We need a high-torque digital servo for people who build big robot joints, 1/5-scale steering and light automation. They keep burning out hobby servos or buying industrial actuators that are far too big. It runs on a 24 V supply that gives 5 A at most, and takes the usual 500 to 2,500 µs pulse through a three-way JR plug. I want 160 kg·cm (15.7 N·m) for a second at a time, 5.2 N·m for two minutes in every four, and 295°/s unloaded. It should carry 10 kg on a 50 mm horn and swing 135° each way. Play at the output must stay under 1°. If somebody turns the dead joint by hand, it must still know its angle at power-up.

It has to drop into existing brackets: opening 66 × 31 mm, lead fed through first, with M4 bolts on a 74.8 × 17.6 mm pattern. The output axis is on the centre line, 19.5 mm from the middle of that pattern, and the lead leaves at the same end. Horns have the 18-tooth 1/5-scale spline, 7.9 mm across, and an M3 centre screw. Stay within 35 mm below the bracket's top face and 27 mm above it, and under 220 g. The case should be IP66, as these get hosed down; the plug needn't be.

We expect to sell 20,000 a year. It's a mid-priced product: buyers will pay for strength but not for aerospace parts. We do assembly and testing ourselves, and have a machine shop with turning, milling and grinding. Nearby suppliers do gear cutting, heat treatment, die casting, sintering, stamping, extrusion, plating, plastics and rubber moulding, and circuit boards.

## Design

Heights count from the case's upper joint unless stated. x runs along the case from its middle, with the output at −x.

**What loads the joint**

1. **Design case: stall on a 50 mm horn.** 15.7 N·m / 0.05 m puts 314 N sideways on the spline; a shorter horn would put more. With the horn pointing away from the case, that force acts 69.5 mm from the middle of the bolt pattern. The worst of the four bolts then takes about 220 N sideways: 142 N from the twist and 79 N direct. The 10 kg payload needs 10 × 9.81 × 0.05 = 4.9 N·m, inside the 5.2 N·m rating.

**Motor and ratio**

2. **A brushed 370 motor, 24.4 mm across and 30.8 mm long.** It gives 64 mN·m at 5 A and 18,000 rpm free. A brushless motor would run cooler, but needs three half-bridges and commutation, which I hoped to spare a mid-priced servo.

3. **363:1.** Speed allows at most 18,000 / 49.2 rpm = 366:1. Torque at 70% efficiency needs at least 15.7 / (0.064 × 0.7) = 350:1. The train is 53/11 × 54/10 × 45/10 × 31/10 = 363.

4. **Motor beside the output.** Under the output, the can, two 6 mm bearings and 6.1 mm of spline would leave 13 mm of the permitted 62 for floor, roof, sensor and all gearing. The last mesh alone is 9 mm wide.

**Fitting the train into 65 mm**

5. **Four meshes.** With three, and the last kept at 3.1:1, the others need 10.8:1 each. That is a 108-tooth wheel, 32 mm across at module 0.3, so the cover would have to bulge out past the 30 mm case.

6. **A zigzag of axes.** The centre distances are 14.35, 11, 9.6 and 9.6 mm, or 44.6 in a row. Output and motor are only 37 mm apart, so a row would lengthen the case by 7.6 mm and miss the opening. The intermediate axes therefore step from side to side, and the wheels overlap at different heights. The output wheel runs low, from −7 to 2, and the third wheel passes 0.4 mm above it.

7. **Stout, hard teeth in the slow meshes.** They have modules of 0.4 and 0.7 and a 25° pressure angle. At stall the last mesh carries 15.7 / 0.01085 / cos 25° = 1,600 N on a 9 mm face. At the pitch point one pair bears it alone, with flank radii of 1.48 and 4.59 mm and about 2,400 MPa; lower on the pinion's teeth the pressure reaches an estimated 2,900. Only hardened steel comes near that, yet case-hardened flanks are usually allowed about 1,500 × 1.6 = 2,400 MPa for few loadings, and through-hardened 420 less, so the flanks too need a wider mesh. The steels are 16MnCr5 for pinion shafts and wheels, stainless 420 for the output gear, whose spline is outdoors.

8. **Wheels pressed on their own pinions' teeth.** The teeth are turned down to form a spline, so flanks carry the torque and the press only centres the wheel.

**Carrying the output**

9. **Two full-complement 698 ball bearings, 22.3 mm apart.** Gear and horn forces can add up to 1,031 + 154 = 1,185 N on the lower and 566 + 468 = 1,034 N on the upper. Their static rating is 1.4 kN; a caged 698 has about 0.9 kN. A horn under 468 × 50 / (1,400 − 566) = 28 mm would overload the upper one at stall, so the shortest horn has to be agreed with the buyer. The shaft slides into the inner rings, so nothing is pressed through the balls.

10. **Phosphor-bronze bushes for the three pinion shafts.** They turn slowly enough for grease, and ball bearings small enough to sit beside the output's could not bear the last mesh's force. The third shaft's upper bush sees at most 870 N, or 63 MPa on 4 × 3.45 mm.

**A three-layer case with a deck inside**

11. **Aluminium in the middle, plastic above and below.** Rated torque takes 1.6 A, which heats the 4.8 Ω winding with 12 W. The can sits in paste in a milled cradle of the shell, with 0.05 mm round it. A fully moulded case would insulate it. The shell is a prism 18.6 mm high, so it is extruded; a die casting would need a dearer tool and much the same machining.

12. **A die-cast aluminium deck carries the lower bearing, lower bushes and motor.** Two 2 mm dowels align the gear cover's seats with it, one in a round hole and one in a slot that takes up moulding scatter. Cross braces bear on the shell's side walls against the last mesh's twist. Glass-filled nylon would be cheaper, with its seats moulded in, but its sump would turn an estimated 0.7° at stall and bear about 120 MPa at its worst notch, while damp PA6-GF30 breaks at about 110 MPa. The aluminium is over ten times as stiff and breaks at about 240 MPa. It weighs 18 g instead of 9. A 0.2 mm PET film keeps it off the lead's soldered joints, as the board lies only 1 mm below, and the board must have no copper under the deck's hub and posts; its tracks aren't in the model yet.

**Knowing the angle**

13. **A potentiometer directly under the output.** Its two wipers read the whole turn. On the third shaft it would turn 3.1 times per output turn, lose its place when moved unpowered, and miss the last mesh's play. An acetal coupling with crush ribs drives it without lost motion.

14. **No hard stop.** The controller sets ±135°, and a hand can turn the dead output right round. There is no brake either: the 10 kg comes down when the supply fails or the controller cuts the drive at 70 °C on the can. Whether the joint needs a brake has to be asked of the buyer.

**Water, heat and wires**

15. **Every opening has a seal.** A 0.7 mm silicone cord lies in a 0.53 mm gland at each case joint, squeezed 24%. The shaft has an 8 × 1 O-ring and each case screw a 2.2 × 0.5 ring. The top screws have a sealing coat, and the lead a grommet.

16. **The board lies beside the motor, parts facing the bottom cover.** Three 22 AWG cores pass under the potentiometer to the grommet; two short wires go to the motor. The controller folds the current back to 1.6 A after 1 s at peak, and to the motor's 8 W after 8 s of stall.

**How the pieces are made**

- Gear cover and bottom cover: PA6-GF30, two-plate moulds, 0.6° general draft. The gear cover's bearing and bush seats are moulded in.
- Deck: die-cast in EN AC-46000. Its rim, the seats for bearing, bushes and dowels and the hole that centres the motor are machined from above in one clamping, and the board's screw holes drilled from below. The 0.6° draft is slight for a casting and has to be agreed with the foundry.
- Insulating film: self-adhesive PET, punched.
- Shell: 6063 extrusion, sawn, milled, tapped and anodised. Each screw channel opens into a larger void so the die can hold its core.
- Pinion shafts and wheels: turned, hobbed, case-hardened and ground; the wheels' splines are broached.
- Output gear: turned, milled, drilled, hobbed, hardened through, journals and spline tips ground.
- Motor pinion: turned from heat-treated bar, reamed and hobbed.
- Bushes: turned, knurled and reamed in one set-up.
- Coupling: moulded acetal. Grommet and gaskets: compression moulded.
- Bought: motor, bearings, potentiometer, dowels, screws, O-rings and plug.

**Assembly and service**

1. Press wheels on pinions, the motor pinion on its shaft, and the coupling into the output gear.
2. Fit bushes, dowels, insulating film, lower bearing and motor to the deck; fit bushes, shaft seal and upper bearing to the gear cover.
3. Lower the deck into the shell, with paste on the can, and lay the upper gasket.
4. Drop in the output, third, second and first gears from above, and grease them.
5. Fit the gear cover and its two M2 screws.
6. Turn over. Push the board, with potentiometer and lead already soldered to it, on the coupling, screw it down, solder the motor, and trim neutral and current.
7. Fit gasket, grommet, bottom cover and four 35 mm case screws, then the label.

The case screws alone open the board side. The gears need the two top screws out as well.

**Check against the brief**

- 15.7 N·m: missed when warm, and open even with a cold winding and a full 24 V at the motor. 0.064 × 363 × 0.7 = 16.3 N·m leaves 4% in hand, and a winding about 10 °C warmer uses that up. The 70% efficiency is to be tested. The motor must turn less power into heat at the same torque and have more free speed, worked out hot and within the supply's 5 A for this, for 295°/s and for 5.2 N·m against a stop; in this can it will probably be brushless and dearer.
- 295°/s: 18,000 / 363 gives 298°/s before drag, but about 0.5 mN·m of drag at the motor uses up the difference, so a miss is likely; to be tested.
- 5.2 N·m, two minutes in four: to be tested in motion. 12 W averages 6 W, against 8 W continuous, but the winding may get too hot within the two minutes. Missed when pushing against a stop: after 8 s the 8 W limit leaves about 5.2 × 1.29 / 1.6 = 4.2 N·m.
- 10 kg at 50 mm: lifting it takes 4.9 N·m and depends on the same test. Holding it still is met on calculation: friction helps, so the motor gives at most 4.9 / 363 = 13.5 mN·m, against 16.5 within its 8 W.
- ±135° and angle at power-up: met; the two wipers read all 360°, and the swing takes 270°.
- Play under 1°: tooth thinning gives 0.48° and bush play up to about 0.35° more; to be measured.
- Opening: met by the body, 65 × 30 mm in 66 × 31. The rubber grommet stands out 5 mm, so the case goes in tilted, grommet first; to be tried in thick brackets.
- Bolt pattern, output axis and the lead's end: met, with 5.1 mm slotted holes for M4 at 74.8 × 17.6 mm, the axis on the centre line at x = −19.5, and the grommet at −x too.
- Height: met as modelled, 30.8 mm below the bracket face over the screw heads, 23.9 mm above. That leaves 4.2 mm below and 3.1 mm above for the wider meshes; whether they fit is to be worked out.
- Spline: 18 teeth, 7.9 mm, M3: met in size. The flanks are involute, so horns with V-shaped teeth must be tried.
- Supply, pulse and plug: met as modelled. The controller limits the current to 5 × 15.7 / 16.3 = 4.8 A, within the supply's 5 A, and takes 500 to 2,500 µs through the three-way JR plug; the plug bears 5 A only as a peak.
- Under 220 g: met on estimate as modelled. The pieces add up to about 199 g, and the lead's cores and the board's parts bring an estimated 8 g more, so the specification says 207 g; to be weighed. The wider meshes and new motor must share the 13 g left, which is still to be added up.
- IP66: to be tested.
- Price at 20,000 a year: not costed; pieces, tools and the new motor have to be priced before release.

Weak spots, none of which I accept:

- A knock on the horn at stall has little margin in the teeth. A broken tooth lets the 10 kg fall, and the 6 mm mesh before the last is loaded just as hard. Both must be wider; how wide has to be worked out, with the faster meshes checked for the same knock, and it costs height and weight.
- The deck's aluminium yields at about 140 MPa, not far above the 120 MPa estimated for the worst notch at stall. That estimate is for nylon, which gives more and so leans harder on the shell through its braces. The stress has to be worked out for the metal, and the deck needs an endurance test.
- At stall the top joint may slip about 0.15 mm until the case screws act as pins, so they are class 10.9. That still rubs the gasket and bends the screws, so the joint needs close-fitting pins or a lip between cover and shell.

The model that follows still has the brushed motor and the 6 and 9 mm meshes. Both hold up its release, and so do the top joint's slip and the deck's endurance test.

design.py (build123d, millimetres) builds the pieces and their assembly, and ends with product, the parts list, where each made piece names the folder of its shop programs. Its other words: bodies: what moves as one, the first standing still; joins: how the copies of a body hold; joints: a tree, each at 0 in the pose drawn; couples: gears, screws, belts and cables; cables: drawn only; order: each copy with the way it comes from, and how far; show: about six seconds of the product at work; part_of: the larger machine; yearly: how many are made in a year; spec: the ratings, loads, sizes and flows of such a product; drives: what moves each axis; tools: tool points with their payload. Part 1 of 2:

FILE: design.py
"""DS51160 digital servo, 24 V, 160 kg cm: motor, four spur meshes, potentiometer and control board in a three-layer case."""

from collections import namedtuple
from math import acos, atan2, copysign, cos, degrees, dist, pi, radians, sin, tan

from build123d import *


UP = (Align.CENTER, Align.CENTER, Align.MIN)
DOWN = (Align.CENTER, Align.CENTER, Align.MAX)

# Case
LENGTH, WIDTH, CORNER_R = 65, 30, 2.7
WALL = 1.6
DRAFT = 0.6
INSIDE_R = 0.5
NEST_PLAY = 0.05  # a side: deck and lip are this much inside the wall, the shell's seats this much into it
BOTTOM_H, SHELL_H = 9.8, 18.6
BOTTOM_JOINT = 10.2  # above the floor
TOP_JOINT = BOTTOM_JOINT + SHELL_H
CORNERS = [(x * (LENGTH / 2 - CORNER_R), y * (WIDTH / 2 - CORNER_R)) for x in (-1, 1) for y in (-1, 1)]
TOP_SCREWS = [(-9.9, -11.9), (3.8, 11.9)]

# Gear cover; heights here and in the gear train count from the top joint
TAB_SPAN, TAB_Z, TAB_T, TAB_R, SKIRT_STEP = 82, 2, 4, 1.2, 0.15
MOUNT_X, MOUNT_Y, MOUNT_D, MOUNT_SLOT = 74.8, 17.6, 5.1, 2.6  # 1/5-scale servo mount, for M4 bolts
TAB_RIB_T, TAB_RIB_H, TAB_RIB_END, TAB_RIB_R = 1.3, 2.2, 40.5, 0.4
LEDGE_Z, LEDGE_FROM, LEDGE_TO = 17.2, -23.3, -5.7
NOSE_ANGLE, TAIL_ANGLE = 30, 10
ROOF_Z, ROOF_W, ROOF_FROM, ROOF_TO, ROOF_NOSE = 18.6, 26.7, -24, 26.2, -31.3
ROOF_SIDE_ANGLE, ROOF_END_ANGLE = 2.5, 11
BOSS_D, BOSS_Z, BOSS_CONE_D, BOSS_CONE_Z = 17.2, 19.6, 23.4, 14.8
PAD_D, PAD_H = 5.8, 0.9
BLEND_R = 0.25  # at the pad's foot and round the wells' mouths
WELL_D, WELL_DEPTH, WELL_BOSS_D = 4.1, 1.5, 5.6
LABEL_X, LABEL_L, LABEL_W, LABEL_T, LABEL_R = 15.2, 16.4, 21, 0.2, 0.8
POST_D, PILOT_D, PILOT_DEPTHS = 4.6, 1.7, (11.6, 9.4)  # screw bosses
TOP_HOLE_D = 2.2
SEAT_WALL, HEAVY_WALL = 1.5, 2.5  # round the small bushes, and round the seats of the last mesh
GEAR_ROOM, GEAR_HEADROOM = 0.22, 0.35  # beside and over the wheels
DOWELS = [(12.4, y * 9.5) for y in (-1, 1)]  # either side of the first gear, they line up the cover's bushes with the deck's
DOWEL_D, DOWEL_L, DOWEL_Z, DOWEL_GRIP, DOWEL_WALL = 2, 8, 8.2, 4.1, 1.2
DOWEL_PRESS, DOWEL_PLAY = 0.005, 0.02  # in the deck and in the cover
DOWEL_FLOAT, DOWEL_EDGE = 0.3, 0.3  # the cover's front hole is this much longer, in line with the rear one, and its lead-in

# Gear train, 53/11 x 54/10 x 45/10 x 31/10 = 363 to 1; the two slow meshes have stout teeth of 25 degrees
Gear = namedtuple("Gear", "module teeth shift thinning angle", defaults=(20,))
MOTOR_SHIFT, FAST_SHIFT, SLOW_SHIFT, SLOW_ANGLE, THINNING = 0.4, 0.3, 0.15, 25, 0.03
MOTOR_PINION, FIRST_WHEEL = Gear(0.3, 11, MOTOR_SHIFT, 0.02), Gear(0.3, 53, -MOTOR_SHIFT, 0.04)
FIRST_PINION, SECOND_WHEEL = Gear(0.3, 10, FAST_SHIFT, THINNING), Gear(0.3, 54, -FAST_SHIFT, THINNING)
SECOND_PINION, THIRD_WHEEL = Gear(0.4, 10, SLOW_SHIFT, 0.02, SLOW_ANGLE), Gear(0.4, 45, -SLOW_SHIFT, 0.04, SLOW_ANGLE)
THIRD_PINION, OUTPUT_WHEEL = Gear(0.7, 10, SLOW_SHIFT, THINNING, SLOW_ANGLE), Gear(0.7, 31, -SLOW_SHIFT, THINNING, SLOW_ANGLE)
END_PLAY, RUN_PLAY = 0.1, 0.03
TIP_PRESS = 0.03  # a wheel centres on the ground tips of its pinion's teeth; the flanks drive it and have no interference
OUTPUT_AT, SECOND_AT = (-19.5, 0), (0, -5.2)
MOTOR_AT = (17.5, 0)

# Each pinion shaft: lower and upper journal, lower and upper end, its teeth, and over them the turned-down teeth that carry the wheel
Shaft = namedtuple("Shaft", "foot head low high teeth_from teeth_to stub_d stub_to neck", defaults=(None,))
FIRST_SHAFT = Shaft(2, 2, 8.1, 17.4, 10.5, 13.5, 3.2, 15)
SECOND_SHAFT = Shaft(2.5, 2.5, -0.9, 18.4, 2.2, 10.7, 4.2, 13.2)
THIRD_SHAFT = Shaft(5, 4, -12.1, 17.3, -7.2, 2.4, 7.2, 8.4, (5, 13.4))  # its neck (diameter, top) passes the second wheel
MOTOR_PINION_Z, MOTOR_PINION_L = 11.6, 4
Holes = namedtuple("Holes", "count d pcd")
THIRD_HOLES, OUTPUT_HOLES = Holes(8, 2.5, 12), Holes(8, 3, 13.6)  # they lighten the two heavy wheels
EDGE = 0.2  # lead-in on journals, bushes and bores

# Bushes, each in a blind seat that is packed with grease; at 15.7 N m none bears over 70 MPa
Bush = namedtuple("Bush", "bore outside length")
FIRST_BUSH, SECOND_BUSH = Bush(FIRST_SHAFT.head, 4, 2.4), Bush(SECOND_SHAFT.head, 4, 3.2)
THIRD_BUSH, FOOT_BUSH = Bush(THIRD_SHAFT.head, 6, 4), Bush(THIRD_SHAFT.foot, 7, 5)
BUSH_PRESS, BUSH_PROUD, BUSH_FLOOR = 0.045, 0.1, 1.4
BUSH_EASE = 0.035  # the deck's bored seats are this much wider, as metal needs less press than the cover's plastic
BUSH_KNURL = 0.12  # depth of the straight knurl that bites into the moulding

# Output gear
SPLINE, SPLINE_D = Gear(0.4, 18, 0.8, 0.2, 25), 7.9  # 18T 1/5-scale servo spline, 0.53 deep, with involute flanks and ground tips
SPLINE_FROM, SPLINE_TO, SPLINE_EDGE = 19.8, 25.9, 0.5
NECK_D, NECK_FROM, NECK_R, JOURNAL_TO = 6.8, 17.3, 0.5, 16.3  # a hob of 20 runs out here, and the cone leads bearing and seal on
HORN_THREAD, HORN_SINK_D = 3, 3.9
HORN_PITCH, HORN_THREAD_DEPTH, HORN_DRILL_D, HORN_DRILL_DEPTH = 0.5, 6.5, 2.5, 7.5
OUTPUT_WHEEL_FROM, OUTPUT_WHEEL_TO, SHOULDER_D, HUB_R = -7, 2, 9.6, 0.3
# 698 bearings with a full complement of balls, 1.4 kN static; 15.7 N m on a 50 long horn puts 1.2 kN on the lower and 1.05 kN on the upper one
BEARING_BORE, BEARING_D, BEARING_W, INNER_RING_D, OUTER_RING_D = 8, 19, 6, 11.5, 16.6
JOURNAL_D = BEARING_BORE - 0.01  # g5: the shaft slides into both bearings, so nothing is pressed through the balls
# In the cover the outer ring is pressed home between flats, which take up the moulding's scatter; half of its rim bears, with at most 30 MPa at 15.7 N m
BEARING_SEAT_D, SEAT_FLATS = BEARING_D - 0.08, 18
DECK_SEAT_D = BEARING_D - 0.02  # bored round in the metal deck
OUTPUT_FOOT, LOWER_BEARING_Z, UPPER_BEARING_Z = -12.6, -13.4, 8.9
RING_RELIEF = 0.3  # behind each bearing's inner ring
BOSS_CORE_D, BOSS_CORE_W, BOSS_CORE_TO = 14, 2, 17.4  # a ring cored out of the boss
SEAL_CORD, SEAL_GLAND_D, SHAFT_HOLE_D = 1, 9.6, 8.15  # the seal runs on the upper journal
TRAVEL, HORN_L = 135, 50  # each way from neutral, and the longest horn
SLOT_L, SLOT_W, SLOT_DEPTH, SLOT_R = 5.4, 3.1, 2.8, 0.5  # takes the coupling's tongue

# Motor, 370 can
MOTOR_D, MOTOR_L, MOTOR_CAP_L, MOTOR_Z = 24.4, 30.8, 2, 7.2
MOTOR_BOSS_D, MOTOR_BOSS_H, MOTOR_SHAFT_D, MOTOR_SHAFT_L = 6.4, 1.6, 2, 8.5
KNURL_D, KNURL_L, KNURL_RIBS = 2.02, 3.2, 12  # straight knurl under the pinion
MOTOR_SCREW_PITCH, MOTOR_THREAD, MOTOR_THREAD_DEPTH, MOTOR_HOLE_D = 17, 3, 4, 3.4
MOTOR_TAG_Y, MOTOR_TAG_L, MOTOR_TAG_W = 8, 2.4, 2
MOTOR_SCREWS = [(MOTOR_AT[0], y * MOTOR_SCREW_PITCH / 2) for y in (-1, 1)]

# Gear deck
DECK_T, DOME_D = 1.6, 26.6
DECK_LUG_L, DECK_LUG_T, DECK_LUG_H = 5, 1.2, 1.8
DECK_LUGS = [(-21, -1), (-21, 1), (3, -1)]
SUMP_Z, SUMP_FLOOR_T, SUMP_WALL = LOWER_BEARING_Z + BEARING_W, 2, 1.5  # the last mesh runs in a sump below the joint
SUMP_WINDOW, SUMP_PLAY = 13, 0.25  # where the shell's end is its wall, and between the two elsewhere
WINDOW_LEAN, WINDOW_R = 3, 1.2  # the mould shuts on the window's sides
# Two cross braces bear on the shell's side walls and hold the sump against the last mesh's twist; two stringers run from it to the cradle
BRACE_X, BRACE_T, BRACE_EDGE, STRINGER_Y, STRINGER_L = -25.3, 2, 0.8, 8.4, 30
GATE_X, GATE_RECESS_L, GATE_RECESS_DEPTH = -11, 4, 0.6  # the gate's vestige stays clear of the shell
SENSOR_FLOOR, SENSOR_FLOOR_T = LOWER_BEARING_Z - RING_RELIEF, 1.5
FILM_X, FILM_L, FILM_W, FILM_T = -11.2, 6, 8, 0.2  # keeps the metal deck off the lead's soldered joints
BOARD_HUB_D, BOARD_PILOT_D, STEM_HOLE_D, BOARD_POST_D, POST_HOLE_D = 8, 6, 4.4, 4, 1.45

# Potentiometer and coupling
POT_W, POT_H, POT_ROTOR_D, POT_SHAFT_D, POT_FLAT = 11, 2.1, 5.6, 4, 3.5
POT_DISC_D, POT_DISC_Z, POT_DISC_T = 9, 0.7, 0.7  # the rotor's disc, which carries the wipers
POT_TAG_PITCH, POT_TAG_L, POT_TAG_W, POT_TAG_T = 5, 1, 1, 0.2
COUPLING_D, TONGUE_H, STEM_CORE_D, STEM_CORE_DEPTH = 5.6, 2.4, 1.5, 4.5
KEY_PLAY, RIB_D, RIB_PITCH, RIB_BITE, RIB_LEAD = 0.06, 0.5, 1.7, 0.04, 0.5  # crush ribs on the tongue, and on the stem's flat and back, take out the backlash

# Shell
CRADLE_D, CRADLE_WALL, CRADLE_GAP, CRADLE_EDGE = 24.5, 1.5, 13, 0.4
CRADLE_STOCK = 0.25  # a side, milled out of the extrusion
CHANNEL_D, CHANNEL_WALL, CHANNEL_GAP = 2.5, 1.2, 1.6
CHANNEL_MOUTHS = [(45, 3), (97, 7)]  # angle and length, at the output end and at the motor end
LOBE_D, PROFILE_R = 4.4, 0.5
TOP_THREAD, TOP_PITCH, TOP_THREAD_DEPTH, TOP_DRILL_D, TOP_DRILL_DEPTH = 2, 0.4, 5, 1.6, 6.5
GASKET_CORD, GASKET_WEB, GLAND_DEPTH, GLAND_RIM = 0.7, 0.3, 0.53, 0.4
LIP_H, LIP_T, LIP_EDGE = 1.2, 0.9, 0.3
PIP_D, PIP_H, PIP_XS = 0.56, 0.3, (-9.9, 3)  # crush pips on the lip, which steady the board's free end

# Bottom cover; heights count from the bottom joint
BOTTOM_EDGE_R = 1
RECESS, RECESS_H, RECESS_R = 5.9, 1.9, 2.2
FLOOR_T, CASE_HOLE_D = 1.6, 2.4
HEAD_SEAL_CORD, HEAD_GLAND_D, HEAD_GLAND_H = 0.5, 3, 0.65  # the ring seals on the shank, and leaves the head a seat of 6.8 mm2

# Screws: thread, length, head diameter, head height; case and top screws are drawn up to 180 N, about 30 MPa under the head
Screw = namedtuple("Screw", "d length head_d head_h")
CASE_SCREW = Screw(2.2, 35, 4.2, 2.3)
TOP_SCREW = Screw(TOP_THREAD, 22, 3.5, 1.4)
MOTOR_SCREW = Screw(MOTOR_THREAD, 5, 5.6, 2.4)
POT_SCREW = Screw(1.7, 6, 3.2, 1.4)  # holds the board, and with it the potentiometer

# Grommet and lead
WIRE_D, WIRE_WEB, LEAD_Z = 1.4, 0.5, 8.6
GROMMET_L, GROMMET_ROOT, GROMMET_TIP = 5, (6.5, 3.6), (5.9, 3.2)
GROMMET_NECK, GROMMET_FLANGE, GROMMET_FLANGE_T, GROMMET_SQUEEZE = (5.9, 3.2), (7.8, 4.6), 1.2, 0.2
GROMMET_NECK_L = WALL + NEST_PLAY + LIP_T + 0.1
POCKET_WALL, POCKET_NOTCH = 1.4, (4.8, 3.2)  # a pocket in the bottom cover backs the flange, and has a notch for the lead
LEAD_RISE, LEAD_RUN = 1.8, 25
LEAD_BEND = 6  # from its pads round under the potentiometer
COIL_AT, COIL_R, COIL_QUARTERS = (-78, 13.5), 13.5, 11  # the lead's hank
PLUG_L, PLUG_W, PLUG_T, PLUG_PITCH = 14, 7.9, 2.7, 2.54  # JR servo socket

# Control board, with its parts facing the bottom cover; places are the board's own, so y is turned over in the case
BOARD_T, BOARD_PLAY, BOARD_END = 1.2, 0.2, 6
BOARD_Z = BOTTOM_JOINT + LIP_H
BOARD_SEAT = BOARD_Z + BOARD_T - TOP_JOINT
BOARD_SCREWS, BOARD_HOLE_D = [(-28.1, y * 7.7) for y in (-1, 1)], 2
LEAD_PADS = [(-10, y * PLUG_PITCH) for y in (-1, 0, 1)]  # ground, supply, signal
MOTOR_PADS = [(3.4, y * MOTOR_TAG_Y) for y in (-1, 1)]
POT_TAGS = [(x * (POT_W + POT_TAG_L) / 2, y * POT_TAG_PITCH / 2) for x in (-1, 1) for y in (-1, 1)]  # from the output's axis
WIRE_HOLE_D, MOTOR_WIRE_D = 1, 1.2


def pitch_d(gear):
    return gear.module * gear.teeth


def tip_d(gear):
    return gear.module * (gear.teeth + 2 + 2 * gear.shift)


def root_d(gear):
    return gear.module * (gear.teeth - 2.5 + 2 * gear.shift)


def heading(a, b):
    return degrees(atan2(b[1] - a[1], b[0] - a[0]))


def polar(r, angle, about=(0, 0)):
    return about[0] + r * cos(radians(angle)), about[1] + r * sin(radians(angle))


def hole_circle(holes):
    return [polar(holes.pcd / 2, k * 360 / holes.count) for k in range(holes.count)]


def axis_between(a, mesh_a, b, mesh_b):
    """The axis, left of the line from a to b, whose gears mesh with those on a and on b."""
    to_a, to_b, span = sum(map(pitch_d, mesh_a)) / 2, sum(map(pitch_d, mesh_b)) / 2, dist(a, b)
    return polar(to_a, heading(a, b) + degrees(acos((to_a**2 + span**2 - to_b**2) / (2 * to_a * span))), a)


def meshing_turn(wheel, wheel_at, wheel_turn, pinion, pinion_at):
    """How far a pinion is turned so that its teeth stand in the gaps of its wheel."""
    line = heading(wheel_at, pinion_at)
    return (line + 180 + (line - wheel_turn) * wheel.teeth / pinion.teeth + 180 / pinion.teeth) % (360 / pinion.teeth)


THIRD_AT = axis_between(OUTPUT_AT, (OUTPUT_WHEEL, THIRD_PINION), SECOND_AT, (THIRD_WHEEL, SECOND_PINION))
FIRST_AT = axis_between(SECOND_AT, (SECOND_WHEEL, FIRST_PINION), MOTOR_AT, (FIRST_WHEEL, MOTOR_PINION))
THIRD_TURN = meshing_turn(OUTPUT_WHEEL, OUTPUT_AT, 0, THIRD_PINION, THIRD_AT)
SECOND_TURN = meshing_turn(THIRD_WHEEL, THIRD_AT, THIRD_TURN, SECOND_PINION, SECOND_AT)
FIRST_TURN = meshing_turn(SECOND_WHEEL, SECOND_AT, SECOND_TURN, FIRST_PINION, FIRST_AT)
MOTOR_TURN = meshing_turn(FIRST_WHEEL, FIRST_AT, FIRST_TURN, MOTOR_PINION, MOTOR_AT)
# Each bush with its axis and the height of its open face
LOWER_BUSHES = [(at, bush, shaft.teeth_from - END_PLAY) for at, bush, shaft in ((FIRST_AT, FIRST_BUSH, FIRST_SHAFT), (SECOND_AT, SECOND_BUSH, SECOND_SHAFT), (THIRD_AT, FOOT_BUSH, THIRD_SHAFT))]
UPPER_BUSHES = [(FIRST_AT, FIRST_BUSH, FIRST_SHAFT.stub_to + END_PLAY), (SECOND_AT, SECOND_BUSH, SECOND_SHAFT.high + END_PLAY - SECOND_BUSH.length), (THIRD_AT, THIRD_BUSH, THIRD_SHAFT.neck[1] + END_PLAY)]
SUMP_D = tip_d(OUTPUT_WHEEL) + 2 * GEAR_ROOM


def level(z):
    return Plane.XY.offset(z)


def outline(inset, z=0):
    """The case's plan, drawn in by inset."""
    with BuildSketch(level(z)) as plan:
        RectangleRounded(LENGTH - 2 * inset, WIDTH - 2 * inset, CORNER_R - inset)
    return plan.sketch


def discs(places, d, z=0):
    with BuildSketch(level(z)) as plan:
        with Locations(*places):
            Circle(d / 2)
    return plan.sketch


def section(points, plane=Plane.XZ):
    with BuildSketch(plane) as shape:
        Polygon(*points, align=None)
    return shape.sketch


def half_tooth(gear, d):
    """Half the angle that an involute tooth takes up at diameter d."""
    angle, base = radians(gear.angle), pitch_d(gear) * cos(radians(gear.angle))
    thickness = gear.module * (pi / 2 + 2 * gear.shift * tan(angle)) - gear.thinning
    at_d = acos(min(base / d, 1))
    return degrees(thickness / pitch_d(gear) + tan(angle) - angle - tan(at_d) + at_d)


def teeth(gear, z=0, tip=None):
    """A gear's outline, with a tooth on +x; tip turns the teeth down."""
    tip, root = tip or tip_d(gear), root_d(gear)
    foot = max(root, pitch_d(gear) * cos(radians(gear.angle)))
    foot = root if foot - root < 0.1 else foot
    step = 360 / gear.teeth
    rising, falling = ([polar(d / 2, side * half_tooth(gear, d)) for d in (foot, (2 * foot + tip) / 3, tip)] for side in (-1, 1))
    gap = [polar(root / 2, a) for a in (half_tooth(gear, foot), step / 2, step - half_tooth(gear, foot))]
    with BuildSketch(level(z)) as plan:
        with BuildLine(mode=Mode.PRIVATE) as pitch:
            ThreePointArc(*rising)
            ThreePointArc(rising[-1], (tip / 2, 0), falling[-1])
            ThreePointArc(*falling)
            ThreePointArc(*gap)
            if foot > root:
                Line(falling[0], gap[0])
                Line(gap[-1], polar(foot / 2, step - half_tooth(gear, foot)))
        make_face([Rot(0, 0, k * step) * edge for k in range(gear.teeth) for edge in pitch.edges()])
    return plan.sketch


def spline_hole(pinion, shaft):
    """Corners of the hole that presses on a pinion's turned-down teeth."""
    major, minor = shaft.stub_d - TIP_PRESS, root_d(pinion) + 0.1
    flank = [(d / 2, half_tooth(pinion, d)) for d in (minor + (major - minor) * k / 4 for k in range(5))]
    tooth = [*((r, -a) for r, a in flank), (major / 2, 0), *flank[::-1]]
    return [polar(r, k * 360 / pinion.teeth + a) for k in range(pinion.teeth) for r, a in tooth]


def ledge_section(inset):
    """Side view of the gear cover's lower body, drawn in by inset."""
    z, far = LEDGE_Z - inset, LENGTH / 2 + 1
    start, end = LEDGE_FROM + inset * tan(radians(NOSE_ANGLE / 2)), LEDGE_TO - inset * tan(radians(TAIL_ANGLE / 2))
    nose, tail = z - (far + start) * tan(radians(NOSE_ANGLE)), z - (far - end) * tan(radians(TAIL_ANGLE))
    return section([(-far, -1), (far, -1), (far, tail), (end, z), (start, z), (-far, nose)])


def roof_block(inset, edge_r):
    """The narrower block that stands on the ledge, drawn in by inset."""
    z, foot = ROOF_Z - inset, 7
    start, end, nose, half = ROOF_FROM + inset * tan(radians(NOSE_ANGLE / 2)), ROOF_TO - inset, ROOF_NOSE + inset, ROOF_W / 2 - inset
    nose_z = z - (start - nose) * tan(radians(NOSE_ANGLE))
    lean, tail = (z - foot) * tan(radians(ROOF_SIDE_ANGLE)), (z - foot) * tan(radians(ROOF_END_ANGLE))
    with BuildPart() as block:
        extrude(section([(nose - lean / 2, foot), (end + tail, foot), (end, z), (start, z), (nose, nose_z)]), WIDTH, both=True)
        extrude(section([(-half - lean, foot), (half + lean, foot), (half, z), (-half, z)], Plane.YZ), LENGTH, both=True, mode=Mode.INTERSECT)
        fillet([e for e in block.edges() if e.center().Z > foot + 0.1], edge_r)
    return block.part


def hanging_boss(places, d, z_from, z_to):
    """Drafted bosses that are d across at z_from and grow toward their root at z_to."""
    with BuildPart() as bosses:
        grown = d / 2 + abs(z_to - z_from) * tan(radians(DRAFT))
        with Locations(*[(*place, min(z_from, z_to)) for place in places]):
            Cone(*((d / 2, grown) if z_to > z_from else (grown, d / 2)), abs(z_to - z_from), align=UP)
    return bosses.part


def ribs(spokes, z_from, z_to):
    """Drafted ribs (start, angle, length, width) that are that wide at z_to."""
    with BuildPart() as part:
        for at, angle, length, width in spokes:
            with BuildSketch(level(z_to)):
                with Locations(at):
                    Rectangle(length, width, rotation=angle, align=(Align.MIN, Align.CENTER))
            extrude(amount=z_from - z_to, taper=DRAFT)
    return part.part


def bearing_seat(z):
    with BuildSketch(level(z)) as seat:
        with Locations(OUTPUT_AT):
            RegularPolygon(BEARING_SEAT_D / 2, SEAT_FLATS, major_radius=False, rotation=180 / SEAT_FLATS)
    return seat.sketch


def gear_room():
    """The hollow of the gear cover, with its bosses and ribs left standing."""
    ceiling, dowel_foot = ROOF_Z - WALL, DOWEL_Z + DOWEL_GRIP + 2 * END_PLAY
    with BuildPart() as room:
        extrude(outline(WALL), ROOF_Z, taper=DRAFT)
        extrude(ledge_section(WALL), WIDTH, both=True, mode=Mode.INTERSECT)
        fillet([e for face in room.faces() if face.normal_at().Z > 0.5 for e in face.edges()], INSIDE_R)
        add(roof_block(WALL, INSIDE_R))
        add(hanging_boss(CORNERS + TOP_SCREWS, POST_D, 0, ROOF_Z), mode=Mode.SUBTRACT)
        add(hanging_boss(TOP_SCREWS, WELL_D + 2.2, ceiling - WALL, ROOF_Z), mode=Mode.SUBTRACT)
        add(hanging_boss(DOWELS, DOWEL_D + 2 * DOWEL_WALL, dowel_foot, ROOF_Z), mode=Mode.SUBTRACT)
        add(ribs([(at, copysign(90, at[1]), 4, DOWEL_D + DOWEL_WALL) for at in DOWELS], dowel_foot, ROOF_Z), mode=Mode.SUBTRACT)
        for (at, bush, z), wall in zip(UPPER_BUSHES, (SEAT_WALL, SEAT_WALL, HEAVY_WALL)):
            add(hanging_boss([at], bush.outside + 2 * wall, z + BUSH_PROUD, ROOF_Z), mode=Mode.SUBTRACT)
        # The bearing's collar is tied to both side walls and to the front screw's post
        add(hanging_boss([OUTPUT_AT], BEARING_D + 2 * HEAVY_WALL, UPPER_BEARING_Z, ROOF_Z), mode=Mode.SUBTRACT)
        add(ribs([(OUTPUT_AT, angle, WIDTH / 2, WALL) for angle in (90, -90, heading(OUTPUT_AT, TOP_SCREWS[0]))], UPPER_BEARING_Z, ROOF_Z), mode=Mode.SUBTRACT)
        # Ribs carry the last mesh's force from the third gear's boss to the side wall and the rear screw's post
        spokes = [(THIRD_AT, 90, 10, WALL), (THIRD_AT, heading(THIRD_AT, TOP_SCREWS[1]), dist(THIRD_AT, TOP_SCREWS[1]), WALL)]
        add(ribs(spokes, UPPER_BUSHES[2][2] + BUSH_PROUD, ROOF_Z), mode=Mode.SUBTRACT)
        for at, wheel, top in ((OUTPUT_AT, OUTPUT_WHEEL, OUTPUT_WHEEL_TO), (THIRD_AT, THIRD_WHEEL, THIRD_SHAFT.stub_to), (SECOND_AT, SECOND_WHEEL, SECOND_SHAFT.stub_to)):
            add(hanging_boss([at], tip_d(wheel) + 2 * GEAR_ROOM, top + GEAR_HEADROOM, 0))
        add(hanging_boss([FIRST_AT], tip_d(FIRST_WHEEL) + 2 * GEAR_ROOM, UPPER_BUSHES[0][2] + BUSH_PROUD, 0))
        # The third bush passes the collar on its way in
        add(hanging_boss([THIRD_AT], THIRD_BUSH.outside + 2 * EDGE + 0.1, UPPER_BUSHES[2][2] + BUSH_PROUD, 0))
    return room.part


def make_gear_cover():
    with BuildPart() as cover:
        # Lower body with its sloping ledge
        extrude(outline(0, TAB_Z), ROOF_Z, taper=DRAFT)
        extrude(ledge_section(0), WIDTH, both=True, mode=Mode.INTERSECT)
        fillet([e for face in cover.faces() if face.normal_at().Z > 0.5 for e in face.edges()], 0.4)
        # Skirt, set back a little under the tabs
        with BuildSketch():
            add(outline(SKIRT_STEP))
            Rectangle(LENGTH - 2 * CORNER_R, WIDTH)
        extrude(amount=TAB_Z)
        # Mounting tabs, each with two slotted holes and a rib
        with BuildPart() as tabs:
            with BuildSketch(level(TAB_Z)):
                RectangleRounded(TAB_SPAN, WIDTH, TAB_R)
            extrude(amount=TAB_T, taper=DRAFT)
            fillet(tabs.edges().group_by(Axis.Z)[-1], 0.3)
            holes = [(x * MOUNT_X / 2, y * MOUNT_Y / 2) for x in (-1, 1) for y in (-1, 1)]
            add(hanging_boss(holes, MOUNT_D, TAB_Z, TAB_Z + TAB_T), mode=Mode.SUBTRACT)
            with BuildSketch(level(TAB_Z + TAB_T)):
                with GridLocations(TAB_SPAN, MOUNT_Y, 2, 2):
                    Rectangle(TAB_SPAN - MOUNT_X, MOUNT_SLOT)
            extrude(amount=-TAB_T, taper=DRAFT, mode=Mode.SUBTRACT)
        for side in (-1, 1):
            root, top = side * (LENGTH / 2 - 0.3), TAB_Z + TAB_T
            with BuildPart() as rib:
                extrude(section([(root, top - 1), (side * TAB_RIB_END, top - 1), (side * TAB_RIB_END, top), (root, top + TAB_RIB_H)]), TAB_RIB_T / 2, both=True)
                fillet(rib.edges().sort_by(SortBy.LENGTH)[-2:], TAB_RIB_R)
        # Roof, output boss with its cone, pad over the second gear, bosses round the screw wells
        add(roof_block(0, 0.5))
        with BuildSketch(Plane.XZ.shift_origin((*OUTPUT_AT, 0))) as boss:
            foot, rim = BOSS_CONE_D / 2, BOSS_D / 2
            Polygon((0, BOSS_CONE_Z - 1), (foot + 0.05, BOSS_CONE_Z - 1), (foot, BOSS_CONE_Z), (rim + 0.25, ROOF_Z - 0.05), (rim - 0.2, BOSS_Z), (0, BOSS_Z), align=None)
            fillet(boss.vertices().group_by(Axis.Y)[-1].sort_by(Axis.X)[-1], 0.6)
        revolve(axis=Axis((*OUTPUT_AT, 0), (0, 0, 1)))
        with BuildPart() as pad:
            add(hanging_boss([SECOND_AT], PAD_D, ROOF_Z + PAD_H, ROOF_Z))
            fillet(pad.edges().group_by(Axis.Z)[-1], 0.4)
        add(hanging_boss(TOP_SCREWS, WELL_BOSS_D, ROOF_Z, LEDGE_Z - 3))
        fillet([e for e in cover.edges().filter_by(GeomType.CIRCLE) if abs(e.arc_center.Z - ROOF_Z) < 0.01 and dist(tuple(e.arc_center)[:2], SECOND_AT) < 0.01], BLEND_R)
        # Hollow, seats and holes
        add(gear_room(), mode=Mode.SUBTRACT)
        shoulder = UPPER_BEARING_Z + BEARING_W
        extrude(bearing_seat(UPPER_BEARING_Z), BEARING_W, mode=Mode.SUBTRACT)
        add(lead_in([OUTPUT_AT], BEARING_SEAT_D, UPPER_BEARING_Z, 1, 0.4), mode=Mode.SUBTRACT)
        extrude(discs([OUTPUT_AT], OUTER_RING_D, shoulder), RING_RELIEF, mode=Mode.SUBTRACT)
        with BuildSketch(level(shoulder)):
            with Locations(OUTPUT_AT):
                Circle((BOSS_CORE_D + BOSS_CORE_W) / 2)
                Circle((BOSS_CORE_D - BOSS_CORE_W) / 2, mode=Mode.SUBTRACT)
        extrude(amount=BOSS_CORE_TO - shoulder, taper=DRAFT, mode=Mode.SUBTRACT)
        extrude(discs([OUTPUT_AT], SEAL_GLAND_D, shoulder), JOURNAL_TO - shoulder, mode=Mode.SUBTRACT)
        add(lead_in([OUTPUT_AT], SEAL_GLAND_D, shoulder + RING_RELIEF, 1, EDGE), mode=Mode.SUBTRACT)
        add(hanging_boss([OUTPUT_AT], SHAFT_HOLE_D, BOSS_Z, shoulder), mode=Mode.SUBTRACT)
        for at, bush, z in UPPER_BUSHES:
            extrude(discs([at], bush.outside, z), bush.length, mode=Mode.SUBTRACT)
            add(lead_in([at], bush.outside, z + BUSH_PROUD, 1, EDGE), mode=Mode.SUBTRACT)
        dowel_foot = DOWEL_Z + DOWEL_GRIP + 2 * END_PLAY
        with BuildSketch(level(dowel_foot)):
            with Locations(DOWELS[0]):
                SlotOverall(DOWEL_D + DOWEL_PLAY + DOWEL_FLOAT, DOWEL_D + DOWEL_PLAY, rotation=90)
            with Locations(DOWELS[1]):
                Circle((DOWEL_D + DOWEL_PLAY) / 2)
        extrude(amount=DOWEL_L - DOWEL_GRIP + 0.3, mode=Mode.SUBTRACT)
        chamfer(cover.edges(Select.LAST).group_by(Axis.Z)[0], DOWEL_EDGE)
        for pair, depth in zip((CORNERS[:2], CORNERS[2:]), PILOT_DEPTHS):
            add(hanging_boss(pair, PILOT_D, depth, 0), mode=Mode.SUBTRACT)
        add(lead_in(CORNERS, PILOT_D, 0, 1, 0.4), mode=Mode.SUBTRACT)
        add(hanging_boss(TOP_SCREWS, TOP_HOLE_D, ROOF_Z - WELL_DEPTH, 0), mode=Mode.SUBTRACT)
        extrude(discs(TOP_SCREWS, WELL_D, ROOF_Z), -WELL_DEPTH, mode=Mode.SUBTRACT)
        fillet([e for e in cover.edges(Select.LAST).filter_by(GeomType.CIRCLE) if abs(e.arc_center.Z - ROOF_Z) < 0.01 and abs(e.radius - WELL_D / 2) < 0.01], BLEND_R)
        with BuildSketch(level(ROOF_Z)):
            with Locations((LABEL_X, 0)):
                RectangleRounded(LABEL_L + 0.3, LABEL_W + 0.3, LABEL_R + 0.15)
        extrude(amount=-LABEL_T, mode=Mode.SUBTRACT)
    return cover.part


def lead_in(places, d, z, way, size=0.3):
    """Chamfers for the mouths of holes that start at z and run up (way 1) or down (-1)."""
    with BuildPart() as cones:
        with Locations(*[Pos(*place, z) * Rot(90 - 90 * way, 0, 0) for place in places]):
            Cone(d / 2 + size, d / 2, size, align=UP)
    return cones.part


def make_label():
    with BuildPart() as label:
        with BuildSketch():
            RectangleRounded(LABEL_L, LABEL_W, LABEL_R)
        extrude(amount=LABEL_T)
    return label.part


def make_insulator():
    with BuildPart() as film:
        with BuildSketch():
            RectangleRounded(FILM_L, FILM_W, INSIDE_R)
        extrude(amount=FILM_T)
    return film.part


def shell_profile():
    """The extrusion: a box with a motor cradle, four open screw channels and two lobes for the top screws."""
    with BuildSketch() as profile:
        add(outline(WALL))
        with Locations(*CORNERS):
            Circle(CHANNEL_D / 2 + CHANNEL_WALL, mode=Mode.SUBTRACT)
        with Locations(*TOP_SCREWS):
            Circle(LOBE_D / 2, mode=Mode.SUBTRACT)
        with Locations(MOTOR_AT):
            Circle(CRADLE_D / 2 + CRADLE_WALL, mode=Mode.SUBTRACT)
        # The bay for board and sensor is one void, the motor's bore the other
        bay = profile.faces().sort_by(SortBy.AREA)[-1]
        add(bay, mode=Mode.REPLACE)
        fillet(profile.vertices(), PROFILE_R)
        with Locations(MOTOR_AT):
            Circle(CRADLE_D / 2 - CRADLE_STOCK)
        with BuildSketch(mode=Mode.ADD) as end:
            with Locations((LENGTH / 2 - WALL, 0)):
                Rectangle(5, CRADLE_GAP, align=(Align.MAX, Align.CENTER))
            fillet(end.vertices(), PROFILE_R)
        # Each screw channel opens into a void, so that the die can carry its core
        for x, y in CORNERS:
            angle, length = CHANNEL_MOUTHS[x > 0]
            with Locations((x, y)):
                Circle(CHANNEL_D / 2)
                Rectangle(length, CHANNEL_GAP, rotation=copysign(angle, -y), align=(Align.MIN, Align.CENTER))
    with BuildSketch() as metal:
        add(outline(0))
        add(profile.sketch, mode=Mode.SUBTRACT)
    return metal.sketch


def make_shell():
    with BuildPart() as shell:
        extrude(shell_profile(), SHELL_H)
        extrude(discs([MOTOR_AT], CRADLE_D), SHELL_H, mode=Mode.SUBTRACT)
        # Seats for the deck above and the board below, a gland for the gasket in each joint, and room for the output wheel
        extrude(outline(WALL - NEST_PLAY, SHELL_H), -DECK_T, mode=Mode.SUBTRACT)
        extrude(outline(WALL - NEST_PLAY), LIP_H + BOARD_T, mode=Mode.SUBTRACT)
        extrude(outline(GLAND_RIM, SHELL_H), -GLAND_DEPTH, mode=Mode.SUBTRACT)
        extrude(outline(GLAND_RIM), GLAND_DEPTH, mode=Mode.SUBTRACT)
        extrude(discs([OUTPUT_AT], SUMP_D, SHELL_H), SUMP_Z, mode=Mode.SUBTRACT)
        extrude(discs(TOP_SCREWS, TOP_THREAD, SHELL_H - DECK_T), -TOP_THREAD_DEPTH, mode=Mode.SUBTRACT)
        extrude(discs(TOP_SCREWS, TOP_DRILL_D, SHELL_H - DECK_T), -TOP_DRILL_DEPTH, mode=Mode.SUBTRACT)
        add(lead_in(TOP_SCREWS, TOP_THREAD, SHELL_H - DECK_T, -1, EDGE), mode=Mode.SUBTRACT)
        add(lead_in([MOTOR_AT], CRADLE_D, SHELL_H - DECK_T, -1, CRADLE_EDGE), mode=Mode.SUBTRACT)
    return shell.part


def make_deck():
    inset, dome_top = WALL + NEST_PLAY, MOTOR_Z + DECK_T
    with BuildPart() as deck:
        extrude(outline(inset), -DECK_T)
        # Dome over the motor's front
        with BuildPart() as dome:
            extrude(discs([MOTOR_AT], DOME_D), dome_top, taper=DRAFT)
            fillet(dome.edges().group_by(Axis.Z)[-1], 0.6)
        with BuildPart(mode=Mode.SUBTRACT) as room:
            add(hanging_boss([MOTOR_AT], CRADLE_D, MOTOR_Z, -DECK_T))
            fillet(room.edges().group_by(Axis.Z)[-1], INSIDE_R)
        extrude(discs([MOTOR_AT], MOTOR_BOSS_D + 0.05, MOTOR_Z), DECK_T, mode=Mode.SUBTRACT)
        add(lead_in([MOTOR_AT], MOTOR_BOSS_D + 0.05, MOTOR_Z, 1), mode=Mode.SUBTRACT)
        extrude(discs(MOTOR_SCREWS, MOTOR_HOLE_D, MOTOR_Z), DECK_T, mode=Mode.SUBTRACT)
        # Lugs and dowel bosses that place the gear cover
        with BuildSketch():
            with Locations(*[(x, side * (WIDTH / 2 - inset - DECK_LUG_T / 2)) for x, side in DECK_LUGS]):
                Rectangle(DECK_LUG_L, DECK_LUG_T)
        extrude(amount=DECK_LUG_H, taper=DRAFT)
        chamfer([e for e in deck.edges() if abs(e.center().Z - DECK_LUG_H) < 0.01], 0.3)
        add(hanging_boss(DOWELS, DOWEL_D + 2 * DOWEL_WALL, DOWEL_Z + DOWEL_GRIP, dome_top - 1))
        # Bosses for the first two bushes
        (_, first, first_z), (_, second, second_z), _ = LOWER_BUSHES
        add(hanging_boss([FIRST_AT], first.outside + 2 * DOWEL_WALL, first_z - BUSH_PROUD, dome_top - 1))
        add(hanging_boss([SECOND_AT], second.outside + 2 * SEAT_WALL, second_z - BUSH_PROUD, 0))
        add(hanging_boss([SECOND_AT], second.outside + 2 * SEAT_WALL, second_z - second.length - BUSH_FLOOR, -DECK_T))
        add(sump_block())
        add(sump_room(), mode=Mode.SUBTRACT)
        # Seats and holes
        for at, bush, z in LOWER_BUSHES:
            extrude(discs([at], bush.outside + BUSH_EASE, z), -bush.length, mode=Mode.SUBTRACT)
            add(lead_in([at], bush.outside + BUSH_EASE, z - BUSH_PROUD, -1, EDGE), mode=Mode.SUBTRACT)
        extrude(discs(DOWELS, DOWEL_D - DOWEL_PRESS, DOWEL_Z), DOWEL_GRIP, mode=Mode.SUBTRACT)
        add(lead_in(DOWELS, DOWEL_D - DOWEL_PRESS, DOWEL_Z + DOWEL_GRIP, -1), mode=Mode.SUBTRACT)
        extrude(discs([OUTPUT_AT], DECK_SEAT_D, SUMP_Z), -BEARING_W, mode=Mode.SUBTRACT)
        add(lead_in([OUTPUT_AT], DECK_SEAT_D, SUMP_Z, -1), mode=Mode.SUBTRACT)
        extrude(discs([OUTPUT_AT], OUTER_RING_D, SENSOR_FLOOR), RING_RELIEF, mode=Mode.SUBTRACT)
        add(hanging_boss([OUTPUT_AT], STEM_HOLE_D, BOARD_SEAT - BOARD_T, SENSOR_FLOOR), mode=Mode.SUBTRACT)
        add(lead_in([OUTPUT_AT], STEM_HOLE_D, SENSOR_FLOOR, -1), mode=Mode.SUBTRACT)
        extrude(discs(BOARD_SCREWS, POST_HOLE_D, BOARD_SEAT), POT_SCREW.length, mode=Mode.SUBTRACT)
        add(lead_in(BOARD_SCREWS, POST_HOLE_D, BOARD_SEAT, 1), mode=Mode.SUBTRACT)
        extrude(screw_notches(CORNERS, CHANNEL_D), -DECK_T, mode=Mode.SUBTRACT)
        extrude(screw_notches(TOP_SCREWS, TOP_HOLE_D), -DECK_T, mode=Mode.SUBTRACT)
        with BuildSketch():
            with Locations((GATE_X, WIDTH / 2 - inset)):
                RectangleRounded(GATE_RECESS_L, 2 * GATE_RECESS_DEPTH, INSIDE_R)
        extrude(amount=-DECK_T, mode=Mode.SUBTRACT)
    return deck.part


def sump_block():
    """What hangs under the deck: the sump, with the seats of the last mesh in one block, its braces, and the posts and pilot for the board."""
    floor, foot = SUMP_Z - SUMP_FLOOR_T, LOWER_BUSHES[2][2] - FOOT_BUSH.length - BUSH_FLOOR
    with BuildPart() as block:
        add(hanging_boss([OUTPUT_AT], SUMP_D + 2 * SUMP_WALL, floor, -DECK_T))
        add(hanging_boss([OUTPUT_AT], BEARING_D + 2 * HEAVY_WALL, SENSOR_FLOOR - SENSOR_FLOOR_T, floor))
        add(hanging_boss([THIRD_AT], FOOT_BUSH.outside + 2 * HEAVY_WALL, foot, -DECK_T))
        with BuildPart() as frame:
            span, strut = WIDTH - 2 * (WALL + NEST_PLAY), heading(THIRD_AT, SECOND_AT)
            add(ribs([((x, -span / 2), 90, span, BRACE_T) for x in (BRACE_X, THIRD_AT[0])], foot, -DECK_T))
            chamfer(frame.edges().group_by(Axis.Z)[0].filter_by(Axis.X), BRACE_EDGE)
            add(ribs([((OUTPUT_AT[0], side * STRINGER_Y), 0, STRINGER_L, BRACE_T) for side in (-1, 1)], foot, -DECK_T))
            add(ribs([(THIRD_AT, strut, (THIRD_AT[1] + STRINGER_Y) / sin(radians(-strut)), WALL)], foot, -DECK_T))
            # Their roots run into the plate with a radius
            extrude(outline(0, -DECK_T), DECK_T)
            fillet([e for e in frame.edges() if abs(e.center().Z + DECK_T) < 0.01 and e.is_interior], INSIDE_R)
        add(hanging_boss(BOARD_SCREWS, BOARD_POST_D, BOARD_SEAT, -DECK_T))
        add(hanging_boss([OUTPUT_AT], BOARD_HUB_D, BOARD_SEAT, SENSOR_FLOOR))
        with BuildPart() as pilot:
            extrude(discs([OUTPUT_AT], BOARD_PILOT_D, BOARD_SEAT), 2 * END_PLAY - BOARD_T)
            chamfer(pilot.edges().group_by(Axis.Z)[0], EDGE)
        # It keeps clear of the shell's walls, lobes and cradle
        extrude(outline(WALL + NEST_PLAY, -DECK_T), -SHELL_H, taper=DRAFT, mode=Mode.INTERSECT)
        add(hanging_boss(TOP_SCREWS, LOBE_D + 2 * SUMP_PLAY, -DECK_T, -SHELL_H), mode=Mode.SUBTRACT)
        add(hanging_boss([MOTOR_AT], CRADLE_D + 2 * (CRADLE_WALL + SUMP_PLAY), -DECK_T, -SHELL_H), mode=Mode.SUBTRACT)
    return block.part


def sump_room():
    """The room for the output wheel and the third pinion, open at the end of the deck."""
    with BuildPart() as room:
        add(hanging_boss([OUTPUT_AT], SUMP_D, SUMP_Z, 0))
        add(hanging_boss([THIRD_AT], tip_d(THIRD_PINION) + 2 * GEAR_ROOM, SUMP_Z, 0))
        add(ribs([(OUTPUT_AT, heading(OUTPUT_AT, THIRD_AT), dist(OUTPUT_AT, THIRD_AT), tip_d(THIRD_PINION))], SUMP_Z, 0))
        with BuildSketch(Plane.YZ.offset(OUTPUT_AT[0])) as window:
            sill, top = SUMP_WINDOW / 2, SUMP_WINDOW / 2 - SUMP_Z * tan(radians(WINDOW_LEAN))
            Polygon((-sill, SUMP_Z), (sill, SUMP_Z), (top, 0), (-top, 0), align=None)
            fillet(window.vertices().group_by(Axis.Y)[0], WINDOW_R)
        extrude(amount=-LENGTH / 2)
    return room.part


def screw_notches(places, d, z=0):
    """Notches round screws that stand too near the edge for a hole; they open toward the nearest walls."""
    with BuildSketch(level(z)) as notches:
        for x, y in places:
            reach = (copysign(2, x) if (x, y) in CORNERS else 0, copysign(2, y))
            with Locations((x + reach[0] / 2, y + reach[1] / 2)):
                RectangleRounded(d + abs(reach[0]), d + abs(reach[1]), d / 2 - 0.05)
    return notches.sketch


def make_bottom_cover():
    inner, seat = WALL + NEST_PLAY + LIP_T, RECESS_H - BOTTOM_H
    with BuildPart() as cover:
        extrude(outline(0), -BOTTOM_H, taper=DRAFT)
        fillet(cover.edges().group_by(Axis.Z)[0], BOTTOM_EDGE_R)
        # Corner recesses for the screw heads
        with BuildSketch(level(-BOTTOM_H)):
            with GridLocations(LENGTH, WIDTH, 2, 2):
                RectangleRounded(2 * RECESS, 2 * RECESS, RECESS_R)
        extrude(amount=RECESS_H, taper=3, mode=Mode.SUBTRACT)
        # Lip that enters gasket and shell
        extrude(outline(WALL + NEST_PLAY), LIP_H - PIP_H)
        chamfer(cover.edges().group_by(Axis.Z)[-1], LIP_EDGE)
        with BuildPart(mode=Mode.SUBTRACT) as room:
            with BuildSketch(level(LIP_H)):
                RectangleRounded(LENGTH - 2 * inner, WIDTH - 2 * inner, 1)
            extrude(amount=FLOOR_T - BOTTOM_H - LIP_H, taper=DRAFT)
            add(hanging_boss(CORNERS, POST_D + 0.2, LIP_H, -BOTTOM_H), mode=Mode.SUBTRACT)
            with BuildSketch(level(-BOTTOM_H)):
                with GridLocations(LENGTH, WIDTH, 2, 2):
                    RectangleRounded(2 * (RECESS + WALL), 2 * (RECESS + WALL), RECESS_R + WALL)
            extrude(amount=RECESS_H + WALL, taper=3, mode=Mode.SUBTRACT)
            fillet(room.edges().group_by(Axis.Z)[0], INSIDE_R)
        add(grommet_pocket())
        extrude(discs(CORNERS, CASE_HOLE_D), seat, mode=Mode.SUBTRACT)
        extrude(screw_notches(CORNERS, CASE_HOLE_D + 0.1), LIP_H, mode=Mode.SUBTRACT)
        extrude(discs(CORNERS, HEAD_GLAND_D, seat), HEAD_GLAND_H, mode=Mode.SUBTRACT)
        add(grommet_notch(), mode=Mode.SUBTRACT)
        with Locations(*[(x, side * (WIDTH / 2 - inner + (LIP_T - LIP_EDGE) / 2), LIP_H - PIP_H) for x in PIP_XS for side in (-1, 1)]):
            Cone(PIP_D / 2, PIP_D / 4, PIP_H, align=UP)
    return cover.part


def grommet_pocket():
    """Three walls on the bottom cover's floor, between which the grommet's flange slides down."""
    end, floor = (WALL - LENGTH / 2, 0), FLOOR_T - BOTTOM_H
    back, width = GROMMET_NECK_L - WALL + GROMMET_FLANGE_T + END_PLAY, GROMMET_FLANGE[0] + 4 * END_PLAY
    with BuildPart() as pocket:
        add(ribs([(end, 0, back + POCKET_WALL, width + 2 * POCKET_WALL)], 0, floor - INSIDE_R))
        with BuildPart(mode=Mode.SUBTRACT):
            add(ribs([(end, 0, back, width)], floor, 0))
            add(ribs([(end, 0, back + 2 * POCKET_WALL, POCKET_NOTCH[0])], -POCKET_NOTCH[1], 0))
        chamfer(pocket.edges().group_by(Axis.Z)[-1].filter_by(Axis.Y).filter_by_position(Axis.X, end[0] + back - 0.1, end[0] + back + 0.1), 0.5)
    return pocket.part


def grommet_notch():
    """The notch in the bottom cover's end wall, which squeezes the grommet's neck."""
    half, floor = GROMMET_NECK[0] / 2 - GROMMET_SQUEEZE, GROMMET_SQUEEZE - GROMMET_NECK[1]
    with BuildPart() as notch:
        with BuildSketch(Plane.YZ.offset(-LENGTH / 2)) as shape:
            Polygon((-half, floor), (half, floor), (half + 0.08, LIP_H), (-half - 0.08, LIP_H), align=None)
            fillet(shape.vertices().group_by(Axis.Y)[0], 0.6)
        extrude(amount=3, both=True)
    return notch.part


def wire_slot():
    """The flat lead's section: three cores and the webs between them."""
    with BuildSketch(Plane.YZ) as slot:
        with GridLocations(WIRE_D, 0, 3, 1):
            Circle(WIRE_D / 2)
        Rectangle(2 * WIRE_D, WIRE_WEB)
    return slot.sketch


def make_grommet():
    with BuildPart() as grommet:
        for x, size in ((0, GROMMET_ROOT), (-GROMMET_L, GROMMET_TIP)):
            with BuildSketch(Plane.YZ.offset(x)):
                RectangleRounded(*size, 0.6)
        loft()
        with BuildSketch(Plane.YZ):
            RectangleRounded(*GROMMET_NECK, 0.6)
        extrude(amount=GROMMET_NECK_L)
        with BuildSketch(Plane.YZ.offset(GROMMET_NECK_L)):
            RectangleRounded(*GROMMET_FLANGE, 0.6)
        extrude(amount=GROMMET_FLANGE_T)
        extrude(wire_slot(), 2 * GROMMET_L, both=True, mode=Mode.SUBTRACT)
    return grommet.part


def make_board():
    with BuildPart() as board:
        with BuildSketch() as plan:
            add(outline(WALL + BOARD_PLAY))
            with Locations((BOARD_END, 0)):
                Rectangle(LENGTH, WIDTH, align=(Align.MIN, Align.CENTER), mode=Mode.SUBTRACT)
            with Locations(MOTOR_AT):
                Circle(CRADLE_D / 2 + BOARD_PLAY, mode=Mode.SUBTRACT)
            add(screw_notches(CORNERS, CHANNEL_D + BOARD_PLAY), mode=Mode.SUBTRACT)
            with Locations(*LEAD_PADS, *MOTOR_PADS):
                Circle(WIRE_HOLE_D / 2, mode=Mode.SUBTRACT)
            with Locations(*BOARD_SCREWS):
                Circle(BOARD_HOLE_D / 2, mode=Mode.SUBTRACT)
            with Locations(OUTPUT_AT):
                Circle((BOARD_PILOT_D + NEST_PLAY) / 2, mode=Mode.SUBTRACT)
        extrude(amount=BOARD_T)
    return board.part


def output_blank():
    """Half section of the output gear without teeth and neck, from the axis at its lower end round to the axis at its tip."""
    journal, shoulder, wheel, spline = JOURNAL_D / 2, SHOULDER_D / 2, tip_d(OUTPUT_WHEEL) / 2, SPLINE_D / 2
    low, high = LOWER_BEARING_Z + BEARING_W, UPPER_BEARING_Z - END_PLAY
    return [(0, OUTPUT_FOOT), (journal - 0.3, OUTPUT_FOOT), (journal, OUTPUT_FOOT + 0.3), (journal, low), (shoulder, low),
            (shoulder, OUTPUT_WHEEL_FROM), (wheel - 0.3, OUTPUT_WHEEL_FROM), (wheel, OUTPUT_WHEEL_FROM + 0.3), (wheel, OUTPUT_WHEEL_TO - 0.3),
            (wheel - 0.3, OUTPUT_WHEEL_TO), (shoulder, OUTPUT_WHEEL_TO), (shoulder, high), (journal, high), (journal, JOURNAL_TO),
            (spline, NECK_FROM), (spline, SPLINE_TO - SPLINE_EDGE), (spline - SPLINE_EDGE, SPLINE_TO), (0, SPLINE_TO)]

def tooth_gaps(gear, z_from, z_to, blank_d=None):
    """What the hob takes from a blank."""
    with BuildPart() as gaps:
        extrude(discs([(0, 0)], tip_d(gear) + 1, z_from), z_to - z_from)
        extrude(teeth(gear, z_from, (blank_d or tip_d(gear)) + 0.02), z_to - z_from, mode=Mode.SUBTRACT)
    return gaps.part


def make_output_gear():
    with BuildPart() as gear:
        with BuildSketch(Plane.XZ) as blank:
            Polygon(*output_blank(), align=None)
            hub = blank.vertices().filter_by_position(Axis.X, SHOULDER_D / 2 - 0.1, SHOULDER_D / 2 + 0.1)
            fillet(hub.sort_by(Axis.Y)[1:3], HUB_R)
        revolve(axis=Axis.Z)
        add(tooth_gaps(OUTPUT_WHEEL, OUTPUT_WHEEL_FROM, OUTPUT_WHEEL_TO), mode=Mode.SUBTRACT)
        with BuildSketch(Plane.XZ) as neck:
            Polygon((NECK_D / 2, SPLINE_FROM), (NECK_D / 2, NECK_FROM), (JOURNAL_D / 2, JOURNAL_TO), (JOURNAL_D, JOURNAL_TO), (JOURNAL_D, SPLINE_FROM), align=None)
            fillet(neck.vertices().group_by(Axis.X)[0], NECK_R)
        revolve(axis=Axis.Z, mode=Mode.SUBTRACT)
        add(tooth_gaps(SPLINE, SPLINE_FROM, SPLINE_TO, SPLINE_D), mode=Mode.SUBTRACT)
        extrude(discs(hole_circle(OUTPUT_HOLES), OUTPUT_HOLES.d, OUTPUT_WHEEL_FROM), OUTPUT_WHEEL_TO - OUTPUT_WHEEL_FROM, mode=Mode.SUBTRACT)
        extrude(discs([(0, 0)], HORN_THREAD, SPLINE_TO), -HORN_THREAD_DEPTH, mode=Mode.SUBTRACT)
        extrude(discs([(0, 0)], HORN_DRILL_D, SPLINE_TO), -HORN_DRILL_DEPTH, mode=Mode.SUBTRACT)
        add(lead_in([(0, 0)], HORN_THREAD, SPLINE_TO, -1, (HORN_SINK_D - HORN_THREAD) / 2), mode=Mode.SUBTRACT)
        with BuildPart(mode=Mode.SUBTRACT) as slot:
            with BuildSketch(level(OUTPUT_FOOT)):
                SlotOverall(SLOT_L, SLOT_W)
            extrude(amount=SLOT_DEPTH)
            fillet(slot.edges().group_by(Axis.Z)[-1], SLOT_R)
    return gear.part


def shaft_blank(shaft, pinion):
    """Half section of a turned pinion shaft, from the axis at its lower end round to the axis at its upper end."""
    foot, head, tip, stub = (shaft.foot - RUN_PLAY) / 2, (shaft.head - RUN_PLAY) / 2, tip_d(pinion) / 2, shaft.stub_d / 2
    neck = [(shaft.neck[0] / 2, shaft.stub_to), (shaft.neck[0] / 2, shaft.neck[1]), (head, shaft.neck[1])] if shaft.neck else [(head, shaft.stub_to)]
    return [(0, shaft.low), (foot - EDGE, shaft.low), (foot, shaft.low + EDGE), (foot, shaft.teeth_from), (tip, shaft.teeth_from), (tip, shaft.teeth_to),
            (stub, shaft.teeth_to), (stub, shaft.stub_to - EDGE), (stub - EDGE, shaft.stub_to), *neck, (head, shaft.high - EDGE), (head - EDGE, shaft.high), (0, shaft.high)]


def pinion_shaft(shaft, pinion):
    with BuildPart() as part:
        revolve(section(shaft_blank(shaft, pinion)), Axis.Z)
        add(tooth_gaps(pinion, shaft.teeth_from, shaft.stub_to), mode=Mode.SUBTRACT)
    return part.part


def make_first_pinion():
    return pinion_shaft(FIRST_SHAFT, FIRST_PINION)


def make_second_pinion():
    return pinion_shaft(SECOND_SHAFT, SECOND_PINION)


def make_third_pinion():
    return pinion_shaft(THIRD_SHAFT, THIRD_PINION)


def splined_wheel(wheel, pinion, shaft, holes=None):
    thickness = shaft.stub_to - shaft.teeth_to
    with BuildPart() as part:
        extrude(teeth(wheel), thickness)
        extrude(section(spline_hole(pinion, shaft), Plane.XY), thickness, mode=Mode.SUBTRACT)
        add(lead_in([(0, 0)], root_d(pinion), 0, 1, (shaft.stub_d + EDGE - root_d(pinion)) / 2), mode=Mode.SUBTRACT)
        if holes:
            extrude(discs(hole_circle(holes), holes.d), thickness, mode=Mode.SUBTRACT)
    return part.part


def make_first_wheel():
    return splined_wheel(FIRST_WHEEL, FIRST_PINION, FIRST_SHAFT)


def make_second_wheel():
    return splined_wheel(SECOND_WHEEL, SECOND_PINION, SECOND_SHAFT)


def make_third_wheel():
    return splined_wheel(THIRD_WHEEL, THIRD_PINION, THIRD_SHAFT, THIRD_HOLES)


def make_motor_pinion():
    with BuildPart() as pinion:
        extrude(teeth(MOTOR_PINION), MOTOR_PINION_L)
        extrude(discs([(0, 0)], MOTOR_SHAFT_D), MOTOR_PINION_L, mode=Mode.SUBTRACT)
    return pinion.part


def bush_part(bush):
    with BuildPart() as part:
        Cylinder((bush.outside + BUSH_PRESS) / 2, bush.length, align=UP)
        chamfer(part.edges().filter_by(GeomType.CIRCLE), EDGE)
        Cylinder(bush.bore / 2, bush.length, align=UP, mode=Mode.SUBTRACT)
        add(lead_in([(0, 0)], bush.bore, bush.length, -1, 0.15), mode=Mode.SUBTRACT)
    return part.part


def make_first_bush():
    return bush_part(FIRST_BUSH)


def make_second_bush():
    return bush_part(SECOND_BUSH)


def make_third_bush():
    return bush_part(THIRD_BUSH)


def make_foot_bush():
    return bush_part(FOOT_BUSH)


def d_shape(d, flat, z=0):
    with BuildSketch(level(z)) as plan:
        Circle(d / 2)
        with Locations((flat - d / 2, 0)):
            Rectangle(d, d, align=(Align.MIN, Align.CENTER), mode=Mode.SUBTRACT)
    return plan.sketch


def make_coupling():
    """Its tongue is pushed into the output gear, and its flatted stem passes the board into the potentiometer."""
    collar, tip = SENSOR_FLOOR + END_PLAY - OUTPUT_FOOT, BOARD_SEAT - BOARD_T - POT_H - OUTPUT_FOOT
    with BuildPart() as coupling:
        extrude(d_shape(POT_SHAFT_D - KEY_PLAY, POT_FLAT - KEY_PLAY), tip)
        chamfer(coupling.edges().group_by(Axis.Z)[0], 0.3)
        extrude(discs([(0, 0)], COUPLING_D), collar, taper=DRAFT)
        with BuildSketch():
            SlotOverall(SLOT_L - 0.1, SLOT_W - KEY_PLAY)
        extrude(amount=TONGUE_H)
        chamfer(coupling.edges().group_by(Axis.Z)[-1], 0.3)
        add(hanging_boss([(0, 0)], STEM_CORE_D, tip + STEM_CORE_DEPTH, tip), mode=Mode.SUBTRACT)
        with BuildSketch():
            with GridLocations(RIB_PITCH, SLOT_W + 2 * RIB_BITE - RIB_D, 2, 2):
                Circle(RIB_D / 2)
        extrude(amount=TONGUE_H - RIB_LEAD)
        rib_x = POT_FLAT - POT_SHAFT_D / 2 + RIB_BITE - RIB_D / 2
        back_x = RIB_D / 2 - RIB_BITE - POT_SHAFT_D / 2
        extrude(discs([(rib_x, -RIB_PITCH / 2), (rib_x, RIB_PITCH / 2), (back_x, 0)], RIB_D), tip + RIB_LEAD)
    return coupling.part
